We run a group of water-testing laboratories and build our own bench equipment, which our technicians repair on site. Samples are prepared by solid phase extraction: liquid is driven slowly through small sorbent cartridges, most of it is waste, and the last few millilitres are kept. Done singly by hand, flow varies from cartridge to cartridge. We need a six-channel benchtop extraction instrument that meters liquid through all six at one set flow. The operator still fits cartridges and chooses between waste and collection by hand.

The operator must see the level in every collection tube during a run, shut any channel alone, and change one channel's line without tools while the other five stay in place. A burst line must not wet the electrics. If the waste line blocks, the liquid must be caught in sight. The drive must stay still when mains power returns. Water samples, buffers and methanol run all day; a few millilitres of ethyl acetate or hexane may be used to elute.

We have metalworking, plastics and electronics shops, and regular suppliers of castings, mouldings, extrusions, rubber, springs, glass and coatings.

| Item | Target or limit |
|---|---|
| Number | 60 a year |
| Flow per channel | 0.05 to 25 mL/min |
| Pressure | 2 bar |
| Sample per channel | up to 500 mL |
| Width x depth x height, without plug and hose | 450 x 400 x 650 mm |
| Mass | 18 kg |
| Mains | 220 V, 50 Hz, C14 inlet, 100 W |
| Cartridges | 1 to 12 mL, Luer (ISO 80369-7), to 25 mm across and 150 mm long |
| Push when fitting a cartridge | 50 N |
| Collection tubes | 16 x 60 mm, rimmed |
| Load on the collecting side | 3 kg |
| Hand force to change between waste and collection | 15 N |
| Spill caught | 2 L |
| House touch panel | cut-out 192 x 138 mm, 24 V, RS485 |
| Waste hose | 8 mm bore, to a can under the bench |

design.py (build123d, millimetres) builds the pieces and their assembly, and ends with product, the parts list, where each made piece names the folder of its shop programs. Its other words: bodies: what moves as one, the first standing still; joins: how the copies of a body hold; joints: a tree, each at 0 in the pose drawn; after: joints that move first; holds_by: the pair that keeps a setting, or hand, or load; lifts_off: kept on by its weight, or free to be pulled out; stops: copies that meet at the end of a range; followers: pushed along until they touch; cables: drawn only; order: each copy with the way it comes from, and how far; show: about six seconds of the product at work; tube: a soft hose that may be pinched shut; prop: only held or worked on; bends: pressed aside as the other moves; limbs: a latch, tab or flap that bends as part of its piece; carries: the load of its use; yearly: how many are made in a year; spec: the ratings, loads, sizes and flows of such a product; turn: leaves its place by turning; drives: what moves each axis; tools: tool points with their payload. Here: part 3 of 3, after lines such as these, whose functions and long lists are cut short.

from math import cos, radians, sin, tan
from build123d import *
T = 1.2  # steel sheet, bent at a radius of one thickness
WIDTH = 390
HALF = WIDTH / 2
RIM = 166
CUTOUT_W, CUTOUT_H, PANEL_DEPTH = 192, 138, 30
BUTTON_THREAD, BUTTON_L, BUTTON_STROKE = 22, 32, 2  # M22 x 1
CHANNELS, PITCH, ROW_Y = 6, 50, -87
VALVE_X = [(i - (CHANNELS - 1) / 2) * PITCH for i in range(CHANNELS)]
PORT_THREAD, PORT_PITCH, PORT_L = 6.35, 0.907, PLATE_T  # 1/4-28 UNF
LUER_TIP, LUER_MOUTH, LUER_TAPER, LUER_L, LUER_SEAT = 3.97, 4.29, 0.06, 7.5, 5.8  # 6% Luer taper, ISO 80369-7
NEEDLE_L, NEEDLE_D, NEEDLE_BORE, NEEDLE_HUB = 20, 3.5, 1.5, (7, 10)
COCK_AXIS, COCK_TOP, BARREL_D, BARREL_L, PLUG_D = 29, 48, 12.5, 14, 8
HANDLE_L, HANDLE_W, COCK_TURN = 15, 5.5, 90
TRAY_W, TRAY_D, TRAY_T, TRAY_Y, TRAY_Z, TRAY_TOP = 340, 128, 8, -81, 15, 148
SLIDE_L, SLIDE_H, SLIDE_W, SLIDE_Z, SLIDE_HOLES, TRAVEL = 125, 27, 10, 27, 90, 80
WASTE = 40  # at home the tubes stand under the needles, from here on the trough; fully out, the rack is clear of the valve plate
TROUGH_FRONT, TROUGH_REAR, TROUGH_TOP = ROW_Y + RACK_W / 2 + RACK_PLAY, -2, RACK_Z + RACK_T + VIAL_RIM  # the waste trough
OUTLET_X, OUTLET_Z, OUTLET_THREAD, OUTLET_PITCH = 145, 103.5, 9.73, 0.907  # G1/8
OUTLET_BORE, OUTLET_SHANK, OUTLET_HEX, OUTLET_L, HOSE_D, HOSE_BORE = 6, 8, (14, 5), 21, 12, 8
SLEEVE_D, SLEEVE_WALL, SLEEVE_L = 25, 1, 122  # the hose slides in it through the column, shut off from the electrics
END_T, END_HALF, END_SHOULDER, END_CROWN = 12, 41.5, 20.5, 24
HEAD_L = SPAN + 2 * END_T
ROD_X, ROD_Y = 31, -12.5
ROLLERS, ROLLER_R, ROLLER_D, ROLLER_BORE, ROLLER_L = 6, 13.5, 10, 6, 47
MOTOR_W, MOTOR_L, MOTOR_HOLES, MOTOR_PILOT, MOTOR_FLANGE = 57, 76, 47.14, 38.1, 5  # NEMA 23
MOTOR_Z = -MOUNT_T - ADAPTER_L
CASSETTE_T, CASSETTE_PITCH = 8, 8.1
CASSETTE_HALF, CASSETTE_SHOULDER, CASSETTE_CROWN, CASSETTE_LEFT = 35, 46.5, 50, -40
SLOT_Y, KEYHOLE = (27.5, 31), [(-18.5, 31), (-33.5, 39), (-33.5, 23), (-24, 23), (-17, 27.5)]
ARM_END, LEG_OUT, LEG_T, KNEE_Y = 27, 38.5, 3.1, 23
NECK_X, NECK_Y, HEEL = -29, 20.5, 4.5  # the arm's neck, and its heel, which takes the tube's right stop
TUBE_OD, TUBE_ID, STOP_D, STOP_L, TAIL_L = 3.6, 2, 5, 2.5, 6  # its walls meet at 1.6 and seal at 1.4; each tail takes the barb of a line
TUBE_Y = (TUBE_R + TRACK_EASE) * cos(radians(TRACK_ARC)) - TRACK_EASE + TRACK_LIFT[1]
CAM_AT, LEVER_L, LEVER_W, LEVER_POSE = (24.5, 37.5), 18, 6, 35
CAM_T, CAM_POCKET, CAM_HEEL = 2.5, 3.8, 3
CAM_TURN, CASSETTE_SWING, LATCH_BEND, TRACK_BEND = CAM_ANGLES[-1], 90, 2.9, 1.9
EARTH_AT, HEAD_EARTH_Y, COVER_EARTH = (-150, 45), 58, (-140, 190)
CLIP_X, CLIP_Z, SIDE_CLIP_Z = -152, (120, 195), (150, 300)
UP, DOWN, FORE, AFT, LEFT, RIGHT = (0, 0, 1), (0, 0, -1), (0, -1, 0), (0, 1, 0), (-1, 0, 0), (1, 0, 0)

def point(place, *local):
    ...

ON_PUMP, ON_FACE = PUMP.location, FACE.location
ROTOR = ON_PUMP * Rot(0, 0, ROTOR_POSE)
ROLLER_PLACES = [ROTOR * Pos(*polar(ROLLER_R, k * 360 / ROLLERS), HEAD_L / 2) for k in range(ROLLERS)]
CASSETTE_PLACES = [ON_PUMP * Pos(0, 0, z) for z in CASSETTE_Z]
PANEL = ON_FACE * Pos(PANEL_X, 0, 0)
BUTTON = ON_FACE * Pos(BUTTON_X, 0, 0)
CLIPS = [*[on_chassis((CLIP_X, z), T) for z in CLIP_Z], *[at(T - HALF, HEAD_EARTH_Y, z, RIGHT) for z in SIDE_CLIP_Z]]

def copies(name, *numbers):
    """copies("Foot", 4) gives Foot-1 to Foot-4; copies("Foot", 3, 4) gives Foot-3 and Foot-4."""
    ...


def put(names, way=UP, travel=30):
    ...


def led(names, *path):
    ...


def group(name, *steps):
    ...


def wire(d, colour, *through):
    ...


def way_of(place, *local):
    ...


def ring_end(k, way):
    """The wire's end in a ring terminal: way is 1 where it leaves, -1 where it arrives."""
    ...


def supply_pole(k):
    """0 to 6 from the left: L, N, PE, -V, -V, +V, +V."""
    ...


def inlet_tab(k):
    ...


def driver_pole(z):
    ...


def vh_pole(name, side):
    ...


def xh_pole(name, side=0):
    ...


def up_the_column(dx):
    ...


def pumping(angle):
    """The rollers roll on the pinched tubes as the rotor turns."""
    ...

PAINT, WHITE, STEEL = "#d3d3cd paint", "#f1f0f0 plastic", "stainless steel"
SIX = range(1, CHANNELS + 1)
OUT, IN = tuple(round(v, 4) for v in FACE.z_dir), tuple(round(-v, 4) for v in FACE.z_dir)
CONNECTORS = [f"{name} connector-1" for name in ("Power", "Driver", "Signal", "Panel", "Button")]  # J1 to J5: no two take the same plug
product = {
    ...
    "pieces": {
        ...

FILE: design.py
        # Set screw, motor, adapter, pump and rod screws go in with medium threadlocker: M4 at 1.5 N m, M3 at 0.5. Screws on the tray's PVC go in dry, at 0.3.
        **{name: {"bought": size, "finish": STEEL} for name, size in {
            "Foot screw": "ISO7045 M4x8", "Cover screw": "ISO7045 M4x6", "Face screw": "ISO7045 M4x8", "Clamp screw": "ISO7045 M4x20",
            "Supply screw": "ISO7045 M3x4", "Spring screw": "ISO7045 M3x4", "Driver screw": "ISO7045 M3x6", "Board screw": "ISO7045 M3x6", "Inlet screw": "ISO7045 M3x6",
            "Rail screw": "ISO7380 M4x5", "Runner screw": "ISO7380 M4x6", "Head screw": "ISO7045 M4x8", "Rod screw": "ISO4762 M3x8",
            "Plate screw": "ISO7380 M4x12", "Tray screw": "ISO7045 M4x12", "Handle screw": "ISO7045 M4x16", "Trough screw": "ISO7045 M4x16", "Adapter screw": "ISO4762 M4x25",
            "Bar screw": "ISO4762 M2x10", "Pump screw": "ISO4762 M4x30", "Motor screw": "ISO4762 M4x12", "Set screw": "ISO4026 M4x6"}.items()},
    },
    "bodies": {
        "frame": ["Base-1"],
        "rotor": ["Rotor shaft-1", "Coupling-1", "Set screw-1", "Motor rotor-1", *copies("Rotor disc", 2), *copies("Roller pin", ROLLERS), *copies("Bearing inner ring", 2)],
        **{f"roller {k}": [f"Roller-{k}", *copies("Roller bush", 2 * k - 1, 2 * k)] for k in range(1, ROLLERS + 1)},
        **{f"cassette {k}": [f"Cassette-{k}", f"Cam pin-{k}", f"Pump tube-{k}"] for k in SIX},
        **{f"cam {k}": [f"Cam lever-{k}"] for k in SIX},
        **{f"plug {k}": [f"Stopcock plug-{k}"] for k in SIX},
        "tray": ["Carrier-1", "Tray floor-1", "Tray front-1", "Tray back-1", "Rack-1", *copies("Tray side", 2), *copies("Slide runner", 2), *copies("Runner screw", 4), *copies("Collection tube", CHANNELS),
                 *copies("Tray nut", 2), *copies("Tray screw", 2), "Tray handle-1", *copies("Sealing washer", 2), *copies("Handle screw", 2), "Waste trough-1", *copies("Trough screw", 2), "Drain barb-1"],
        "plunger": ["Button plunger-1"],
    },
    "joins": [
        ["Column-1", "Base-1", "weld"],  # TIG along the floor and up both side walls, ground flush
        ["Left cheek-1", "Head shell-1", "weld"], ["Right cheek-1", "Head shell-1", "weld"],  # TIG, ground flush
        ["Drain sleeve-1", "Column-1", "weld"],  # TIG, tight all round
        *[[name, "Base-1", "weld"] for name in copies("Ledge", 2)],  # spot welds
        *[[name, "Base-1", "press"] for name in (*copies("Foot nut", 4), *copies("Inlet nut", 2), *copies("Spring nut", 4), *copies("Plate nut", 2))],
        *[["Column-1", name, "weld"] for name in copies("Weld stud", 6)],  # stud welds, which leave the face unmarked
        *[[name, "Column-1", "press"] for name in copies("Cover nut", 6)],
        *[[name, "Head shell-1", "press"] for name in (*copies("Cover nut", 7, 8), *copies("Head nut", 4))],
        ["Head pin-1", "Left cheek-1", "press"], ["Head pin-2", "Right cheek-1", "press"],
        *[[name, f"Earth stud-{k}", "weld"] for k, name in enumerate(("Base-1", "Left cheek-1", "Rear cover-1"), 1)],  # masked for the powder
        ["Slot plug-1", "Pump plate-1", "glue"],  # bedded in sealant against splashes; the head's back covers the plate's other holes
        *[[name, "Electronics plate-1", "press"] for name in (*copies("Plate standoff", 2), *copies("Board standoff", 4), *copies("Driver nut", 2))],
        *[[name, "Controller board-1", "solder"] for name in CONNECTORS],
        *[[name, "Column-1", "glue"] for name in copies("Cable clip", len(CLIPS))],
        *[["Valve plate-1", name, "rests"] for name in copies("Ledge", 2)],
        *[[f"{name}-{k}", f"Fitting-{k}", "press"] for k in SIX for name in ("Stopcock body", "Needle")],  # Luer tapers
        *[[name, "Tray floor-1", "glue"] for name in ("Tray front-1", "Tray back-1", *copies("Tray side", 2))],  # PVC cement, clamped square in a fixture
        *[[wall, side, "glue"] for wall in ("Tray front-1", "Tray back-1") for side in copies("Tray side", 2)],
        *[[name, "Carrier-1", "press"] for name in copies("Tray nut", 2)],
        *[["Rack-1", name, "rests"] for name in copies("Tray side", 2)],
        *[[name, "Rack-1", "rests"] for name in copies("Collection tube", CHANNELS)],
        ["Bearing outer ring-1", "Rear end plate-1", "press"], ["Bearing outer ring-2", "Front end plate-1", "press"],
        *[[name, "Rotor shaft-1", "press"] for name in ("Rotor disc-1", *copies("Bearing inner ring", 2))],  # the journals are ground to k5
        *[[pin, "Rotor disc-1", "glue"] for pin in copies("Roller pin", ROLLERS)],  # retaining compound; the front disc slips over the pins, and its bearing keeps it on
        *[[f"Roller bush-{k}", f"Roller-{(k + 1) // 2}", "press"] for k in range(1, 2 * ROLLERS + 1)],
        *[[f"Cam pin-{k}", f"Cassette-{k}", "press"] for k in SIX],
        *[[f"Pump tube-{k}", f"Cassette-{k}", "clamp"] for k in SIX],  # it is pushed into notches 0.2 narrower than itself and lies between its stops
        ["Display-1", "Touch panel-1", "glue"],
    ],
    "joints": [
        {"name": "pump", "type": "hinge", "on": "frame", "moves": "rotor", "at": point(ON_PUMP, 0, 0, HEAD_L / 2), "axis": AFT},
        *[{"name": f"roller {k}", "type": "hinge", "on": "rotor", "moves": f"roller {k}", "at": point(place, 0, 0, 0), "axis": AFT} for k, place in enumerate(ROLLER_PLACES, 1)],
        # Closed, the hook is an eye round its rod. Fully open, it rests on the guard and lifts off the rod's flats.
        *[{"name": f"cassette {k}", "type": "hinge", "on": "frame", "moves": f"cassette {k}", "at": point(place, -ROD_X, ROD_Y, CASSETTE_T / 2), "axis": FORE, "range": [0, CASSETTE_SWING],
           "lifts_off": True, "after": {f"latch {k}": LATCH_BEND}, "holds_by": [f"Cassette-{k}", "Latch bar-1"]} for k, place in zip(SIX, CASSETTE_PLACES)],
        *[{"name": f"clamp {k}", "type": "hinge", "on": f"cassette {k}", "moves": f"cam {k}", "at": point(place, *CAM_AT, CAM_POCKET / 2), "axis": FORE, "range": [0, CAM_TURN],
           "holds_by": [f"Cam lever-{k}", f"Cassette-{k}"]} for k, place in zip(SIX, CASSETTE_PLACES)],
        *[{"name": f"valve {k}", "type": "hinge", "on": "frame", "moves": f"plug {k}", "at": (x, ROW_Y, RIM + COCK_AXIS), "axis": LEFT, "range": [0, COCK_TURN],
           "holds_by": [f"Stopcock plug-{k}", f"Stopcock body-{k}"]} for k, x in zip(SIX, VALVE_X)],
        {"name": "tray", "type": "slide", "on": "frame", "moves": "tray", "at": (0, TRAY_Y, SLIDE_Z), "axis": FORE, "range": [0, TRAVEL], "holds_by": ["Detent spring-1", "Carrier-1"]},
        {"name": "button", "type": "slide", "on": "frame", "moves": "plunger", "at": point(BUTTON, 0, 0, 0), "axis": IN, "range": [0, BUTTON_STROKE], "holds_by": ["Button plunger-1", "Button body-1"]},
    ],
    "limbs": [  # leg, beam and arm bend along their length; latch and track are taken to turn about their roots
        *[{"name": f"latch {k}", "of": f"Cassette-{k}", "box": [[ARM_END + 1.5, ROD_Y, -1], [END_HALF, 29, CASSETTE_T + 1]], "at": point(place, LEG_OUT - LEG_T + 1, 29, CASSETTE_T / 2), "axis": AFT, "range": [0, LATCH_BEND]}
          for k, place in zip(SIX, CASSETTE_PLACES)],
        *[{"name": f"track {k}", "of": f"Cassette-{k}", "box": [[NECK_X + 1.6, TUBE_Y - HEEL - 1, -1], [ARM_END + 1, SLOT_Y[0] + 0.5, CASSETTE_T + 1]], "at": point(place, NECK_X + 1.6, NECK_Y + 1.5, CASSETTE_T / 2), "axis": AFT, "range": [0, TRACK_BEND]}
          for k, place in zip(SIX, CASSETTE_PLACES)],
    ],
    "bends": [[name, "Carrier-1"] for name in copies("Detent spring", 2)],
    "followers": [{"joint": f"track {k}", "between": [f"track {k}", f"Cam lever-{k}"], "toward": -1} for k in SIX],
    "stops": [
        *[{"joint": "tray", "at": end, "between": ["Slide runner-1", "Slide rail-1"]} for end in (0, TRAVEL)],
        *[{"joint": "button", "at": end, "between": ["Button plunger-1", "Button body-1"]} for end in (0, BUTTON_STROKE)],
        *[{"joint": f"valve {k}", "at": end, "between": [f"Stopcock plug-{k}", f"Stopcock body-{k}"]} for k in SIX for end in (0, COCK_TURN)],
        *[{"joint": f"clamp {k}", "at": end, "between": [f"Cam lever-{k}", f"Cassette-{k}"]} for k in SIX for end in (0, CAM_TURN)],
        *[{"joint": f"cassette {k}", "at": CASSETTE_SWING, "between": [f"Cassette-{k}", "Rotor guard-1"]} for k in SIX],
        *[{"joint": f"cassette {k}", "at": 0, "between": [f"latch {k}", "Latch bar-1"]} for k in SIX],
    ],
    # 0.1 to 100 rpm at 0.28 mL a turn gives 0.03 to 28 mL/min in each channel. Six clamped tubes ask about 0.7 N m; the peak is the holding torque.
    "drives": [{"joint": "pump", "by": ["Motor stator-1", "Motor rotor-1"], "rated": 1.2, "peak": 1.8, "speed": 600, "brake": False}],
    "tools": [{"on": "Tray floor-1", "at": (0, TRAY_Y, TRAY_Z + TRAY_T), "payload_kg": 3}],
    "carries": [{"on": ["Tray floor-1"], "newtons": 30}],
    # Mains: 220 V 50 Hz, 0.5 A, from the inlet through its T2A fuse and switch to the supply; 0.75 mm2 wires.
    # Earth: the inlet's lead lies first on the bare stud in the floor; from there one lead each to supply, head and rear cover.
    # 24 V, 4.5 A: from the supply to J1 and the board's 4 A fuse; 0.75 mm2.
    # 24 V switched, 2.5 A peak: from relay K1 and J2 to the stepper driver; 0.75 mm2. K1's tungsten pre-make contact takes the inrush of the driver's capacitors.
    # 5 V, 0.1 A: from the board's regulator to its controller, the RS485 transceiver and the driver's optocouplers.
    # Motor: 2.8 A a phase from the driver, 4 x 0.5 mm2. Step, direction and enable come from J3. No brake, encoder, sensor or fan.
    # Touch panel: 24 V, 0.2 A, and RS485 from J4, 4 x 0.25 mm2 with a screen on the fifth pin.
    # Button: on J5, in series with K1's coil, so it cuts the drive; the controller closes the coil's other side only after a start command.
    "cables": [
        wire(2.4, "brown", (inlet_tab(1), FORE), ((-150, 40, 62), (-0.4, -0.8, 0.5)), *up_the_column(-6), ((-152, 24, 232), UP), (supply_pole(0), UP)),
        wire(2.4, "blue", (inlet_tab(0), FORE), ((-138, 40, 62), (-0.4, -0.8, 0.5)), *up_the_column(0), ((-142.5, 24, 232), UP), (supply_pole(1), UP)),
        wire(2.6, "#7fae2c", (inlet_tab(-1), FORE), ((-108, 55, 25), (-0.4, -0.6, -0.7)), ring_end(0, -1)),
        wire(2.6, "#7fae2c", ring_end(1, 1), ((-132, 12, 45), UP), *up_the_column(6), ((-133, 24, 232), UP), (supply_pole(2), UP)),
        wire(2.6, "#7fae2c", ring_end(2, 1), ((-184, 50, 45), UP), *[((T + 5 - HALF, HEAD_EARTH_Y, z + k), UP) for z in SIDE_CLIP_Z for k in (-6, 6)],
             ((-152, HEAD_EARTH_Y, 405), UP), ring_end(4, -1)),
        wire(2.6, "#7fae2c", ring_end(3, 1), ((-150, 100, 70), UP), ((-140, 70, 215), UP), ((-140, 95, 245), AFT), ring_end(5, -1)),
        wire(2.2, "red", (supply_pole(6), DOWN), ((-75, 45, 240), RIGHT), ((-58, 55, 264), UP), (vh_pole("J1", 1), FORE)),
        wire(2.2, "black", (supply_pole(4), DOWN), ((-80, 45, 230), RIGHT), ((-50, 58, 260), UP), (vh_pole("J1", -1), FORE)),
        wire(2.2, "red", (vh_pole("J2", 1), AFT), ((-20, 88, 280), AFT), ((0, 106, 280), RIGHT), (driver_pole(-35), FORE)),
        wire(2.2, "black", (vh_pole("J2", -1), AFT), ((-15, 86, 275), AFT), ((2, 102, 275), RIGHT), (driver_pole(-40), FORE)),
        wire(4, "grey", (xh_pole("J3"), AFT), ((-14, 88, 344), AFT), ((3, 105, 348), RIGHT), (driver_pole(28), FORE)),
        wire(5, "black", (driver_pole(-20), AFT), ((45, 106, 297), RIGHT), (point(ON_PUMP, -MOTOR_W / 2 - 3, 0, MOTOR_Z - MOTOR_L + 10), RIGHT)),
        wire(4.5, "grey", (xh_pole("J4"), AFT), ((-46, 56, 392), UP), ((-43, 15, 431), (0, -1, 0.2)), (point(PANEL, 0, -35, -PANEL_DEPTH - 10), OUT)),
        *[wire(1.5, colour, (xh_pole("J5", s), AFT), ((-10 - 3 * s, 58, 392), (0.5, 0, 1)), ((80 - 4 * s, 30, 445), (0.7, -0.6, 0.3)), (point(BUTTON, -4 * s, 0, -BUTTON_L - 6), OUT))
          for s, colour in ((1, "red"), (-1, "white"))],
        # The waste hose, 8 x 12 and PE-lined, slides in the sleeve as the tray moves, and falls to the user's can under the bench. It passes 500 mL/min, three times what the pump gives.
        {"d": HOSE_D, "finish": "#ecebe4 plastic", "through": [["tray", [OUTLET_X, TROUGH_REAR + OUTLET_L, OUTLET_Z], list(AFT)], ["frame", [OUTLET_X, SLEEVE_L + 5, OUTLET_Z], list(AFT)],
                                                                ["frame", [OUTLET_X, SLEEVE_L + 53, 55], list(DOWN)], ["frame", [OUTLET_X, SLEEVE_L + 102, HOSE_D / 2], list(AFT)]]},
    ],
    "order": [
        put("Base-1"), put(copies("Foot nut", 4)), put(copies("Spring nut", 4), DOWN), put(copies("Inlet nut", 2), FORE), put("Plate nut-1", RIGHT), put("Plate nut-2", LEFT), put("Earth stud-1"),
        group("column", put("Column-1"), put(copies("Weld stud", 6), AFT, 130), put("Drain sleeve-1", AFT), put(copies("Cover nut", 6), FORE)),
        put("@column", UP, 180), put("Ledge-1", RIGHT), put("Ledge-2", LEFT),
        put(copies("Foot", 4), DOWN), put(copies("Foot screw", 4), DOWN),
        led(["Slide rail-1", "Slide runner-1"], (30, 0, 0), (0, 0, 170)), led(["Slide rail-2", "Slide runner-2"], (-30, 0, 0), (0, 0, 170)),
        put(copies("Rail screw", 2), LEFT), put(copies("Rail screw", 3, 4), RIGHT),
        put(copies("Detent spring", 2), UP, 170), put(copies("Spring screw", 4), UP, 170),
        group("carrier", put("Carrier-1"), put(copies("Tray nut", 2), DOWN)),
        put("@carrier", UP, 170), put(copies("Runner screw", 2), RIGHT), put(copies("Runner screw", 3, 4), LEFT),
        group("tray", put("Tray floor-1"), put(copies("Tray side", 2)), put("Tray front-1", FORE), put("Tray back-1", AFT), put("Tray handle-1", FORE),
              put(copies("Sealing washer", 2), AFT), put(copies("Handle screw", 2), AFT)),
        put("@tray", UP, 170), put(copies("Tray screw", 2), UP, 170),
        group("trough", put("Waste trough-1"), put("Drain barb-1", AFT)),
        led("@trough", (0, -25, 0), (0, 0, 80)), put(copies("Trough screw", 2), UP, 70),
        group("pump plate", put("Pump plate-1"), put("Slot plug-1", AFT), put("Motor adapter-1", AFT), put(copies("Adapter screw", 2), AFT, 40)),
        *[put(names, AFT, 130) for names in (copies("Spacer", 4), "Pump gasket-1", "@pump plate", copies("Stud nut", 4))],
        *[group(f"roller {k}", put(f"Roller-{k}"), put(f"Roller bush-{2 * k - 1}", FORE), put(f"Roller bush-{2 * k}", AFT)) for k in range(1, ROLLERS + 1)],
        group("rotor", put("Rotor shaft-1"), put("Rotor disc-1", AFT), put(copies("Roller pin", ROLLERS), FORE, 70), *[put(f"@roller {k}", FORE, 70) for k in range(1, ROLLERS + 1)],
              put("Rotor disc-2", FORE), put(["Bearing outer ring-1", "Bearing inner ring-1"], AFT), put(["Bearing outer ring-2", "Bearing inner ring-2"], FORE)),
        group("pump head", put("Rear end plate-1"), put("@rotor", FORE, 40), put([*copies("Tie rod", 2), *copies("Guard pin", 2)], FORE), put("Rotor guard-1", FORE, 65),
              put("Front end plate-1", FORE), put(copies("Rod screw", 2), FORE),
              put("Latch bar-1", RIGHT), put(copies("Bar screw", 2), RIGHT)),
        put("@pump head", FORE, 40), put(copies("Pump screw", 2), AFT, 110),
        group("motor", put(["Motor stator-1", "Motor rotor-1"]), put("Coupling-1", FORE), put("Set screw-1", way_of(ROTOR, 1, 0, 0))),
        put("@motor", AFT, 120), put(copies("Motor screw", 4), AFT, 100),
        group("board", put("Controller board-1"), put(CONNECTORS, AFT)),
        group("electronics", put("Electronics plate-1"), put(copies("Plate standoff", 2), AFT), put([*copies("Board standoff", 4), *copies("Driver nut", 2)], FORE),
              put("Power supply-1", AFT), put(copies("Supply screw", 2), FORE), put("Stepper driver-1", AFT), put(copies("Driver screw", 2), AFT, 90),
              put("@board", AFT), put(copies("Board screw", 4), AFT)),
        put(copies("Spacer", 5, 6), AFT, 130), put("@electronics", AFT, 130), put(copies("Stud nut", 5, 6), AFT, 130), put(copies("Face screw", 2), FORE),
        put("Mains inlet-1", AFT, 50), put(copies("Inlet screw", 2), AFT), put(copies("Cable clip", 2), AFT), led(copies("Cable clip", 3, 4), (25, 0, 0), (0, 100, 0)),
        *[led(name, (0, 0, 100), (0, 110, 0)) for name in ("Ring terminal-1", "Earth nut-1", *copies("Ring terminal", 2, 4), "Earth nut-2")],
        group("left cheek", put("Left cheek-1"), put("Head pin-1"), put("Earth stud-2")),
        group("right cheek", put("Right cheek-1"), put("Head pin-2")),
        group("head", put("Head shell-1"), put([*copies("Cover nut", 7, 8), *copies("Head nut", 4)], FORE), put("@left cheek", LEFT), put("@right cheek", RIGHT),
              put("Ring terminal-5"), put("Earth nut-3"), put(["Touch panel-1", "Display-1"], OUT, 50),
              led(copies("Panel clamp", 2), (-10, 0, 0), (0, 85, 0), (0, 0, -150)), led(copies("Panel clamp", 3, 4), (10, 0, 0), (0, 85, 0), (0, 0, -150)), put(copies("Clamp screw", 4), IN),
              put(["Button body-1", "Button plunger-1"], OUT, 50), put("Button nut-1", IN, 45)),
        put("@head"), put(copies("Head screw", 4), AFT, 130),
        group("cover", put("Rear cover-1"), put("Earth stud-3", FORE), put("Ring terminal-6", FORE), put("Earth nut-4", FORE)),
        put("@cover", AFT), put(copies("Cover screw", 8), AFT),
        put("Rack-1", UP, 60), put(copies("Collection tube", CHANNELS), UP, 110),
        group("valve plate", put("Valve plate-1"), put(copies("Fitting", CHANNELS)), put(copies("Needle", CHANNELS), DOWN),
              *[put([f"Stopcock body-{k}", f"Stopcock plug-{k}"]) for k in SIX]),
        led("@valve plate", (0, 0, 25), (0, -120, 0), (0, 0, 40)), put("Plate screw-1", LEFT), put("Plate screw-2", RIGHT),
        *[step for k in SIX for step in (
            group(f"cassette {k}", put(f"Cassette-{k}"), put(f"Cam lever-{k}", AFT), put(f"Cam pin-{k}", AFT), put(f"Pump tube-{k}", AFT)),
            {"put": [f"@cassette {k}"], "turn": {"at": point(ON_PUMP, -ROD_X, ROD_Y, 0), "axis": FORE, "angle": CASSETTE_SWING}, "from": UP, "travel": 45})],
    ],
    "show": [
        {"move": {"latch 1": LATCH_BEND}, "seconds": 0.2},
        {"move": {"cassette 1": CASSETTE_SWING, **{f"valve {k}": COCK_TURN for k in SIX}}, "seconds": 0.8},
        {"move": {"cassette 1": 0}, "seconds": 0.7},
        {"move": {"latch 1": 0, "tray": WASTE, **{f"clamp {k}": CAM_TURN for k in SIX}}, "seconds": 0.6},
        {"move": {"button": BUTTON_STROKE, **{f"valve {k}": 0 for k in SIX}}, "seconds": 0.6},
        {"move": pumping(720), "seconds": 1.2, "steady": True},
        {"move": {"tray": 0}, "seconds": 0.5},
        {"move": pumping(1440), "seconds": 1.2, "steady": True},
        {"move": {"button": 0, **{f"valve {k}": COCK_TURN for k in SIX}}, "seconds": 0.3},
        {"move": {"tray": TRAVEL}, "seconds": 0.6},
    ],
    "spec": {
        "size": [WIDTH, 350, 574],
        "grams": 15700,
        "volts": 220, "watts": 100,
        # Through each pump tube, and from the cartridge's socket to the needle's tip; between them lie the user's line and cartridge.
        "flows": [*[{"of": "water", "bar": 2, "in": point(place, CASSETTE_LEFT - TAIL_L + 1, TUBE_Y, CASSETTE_T / 2), "out": point(place, LEG_OUT + TAIL_L - 1, TUBE_Y, CASSETTE_T / 2)}
                    for place in CASSETTE_PLACES],
                  *[{"of": "water", "bar": 2, "in": (x, ROW_Y, RIM + COCK_TOP - 1), "out": (x, ROW_Y, RIM - PORT_L - LUER_L + LUER_SEAT - NEEDLE_L + 1),
                     "open": {f"valve {k}": 0}, "shut": {f"valve {k}": COCK_TURN}, "bore": NEEDLE_BORE} for k, x in zip(SIX, VALVE_X)]],
        "loads": [{"joint": "pump", "newton_metres": 1}],
    },
}
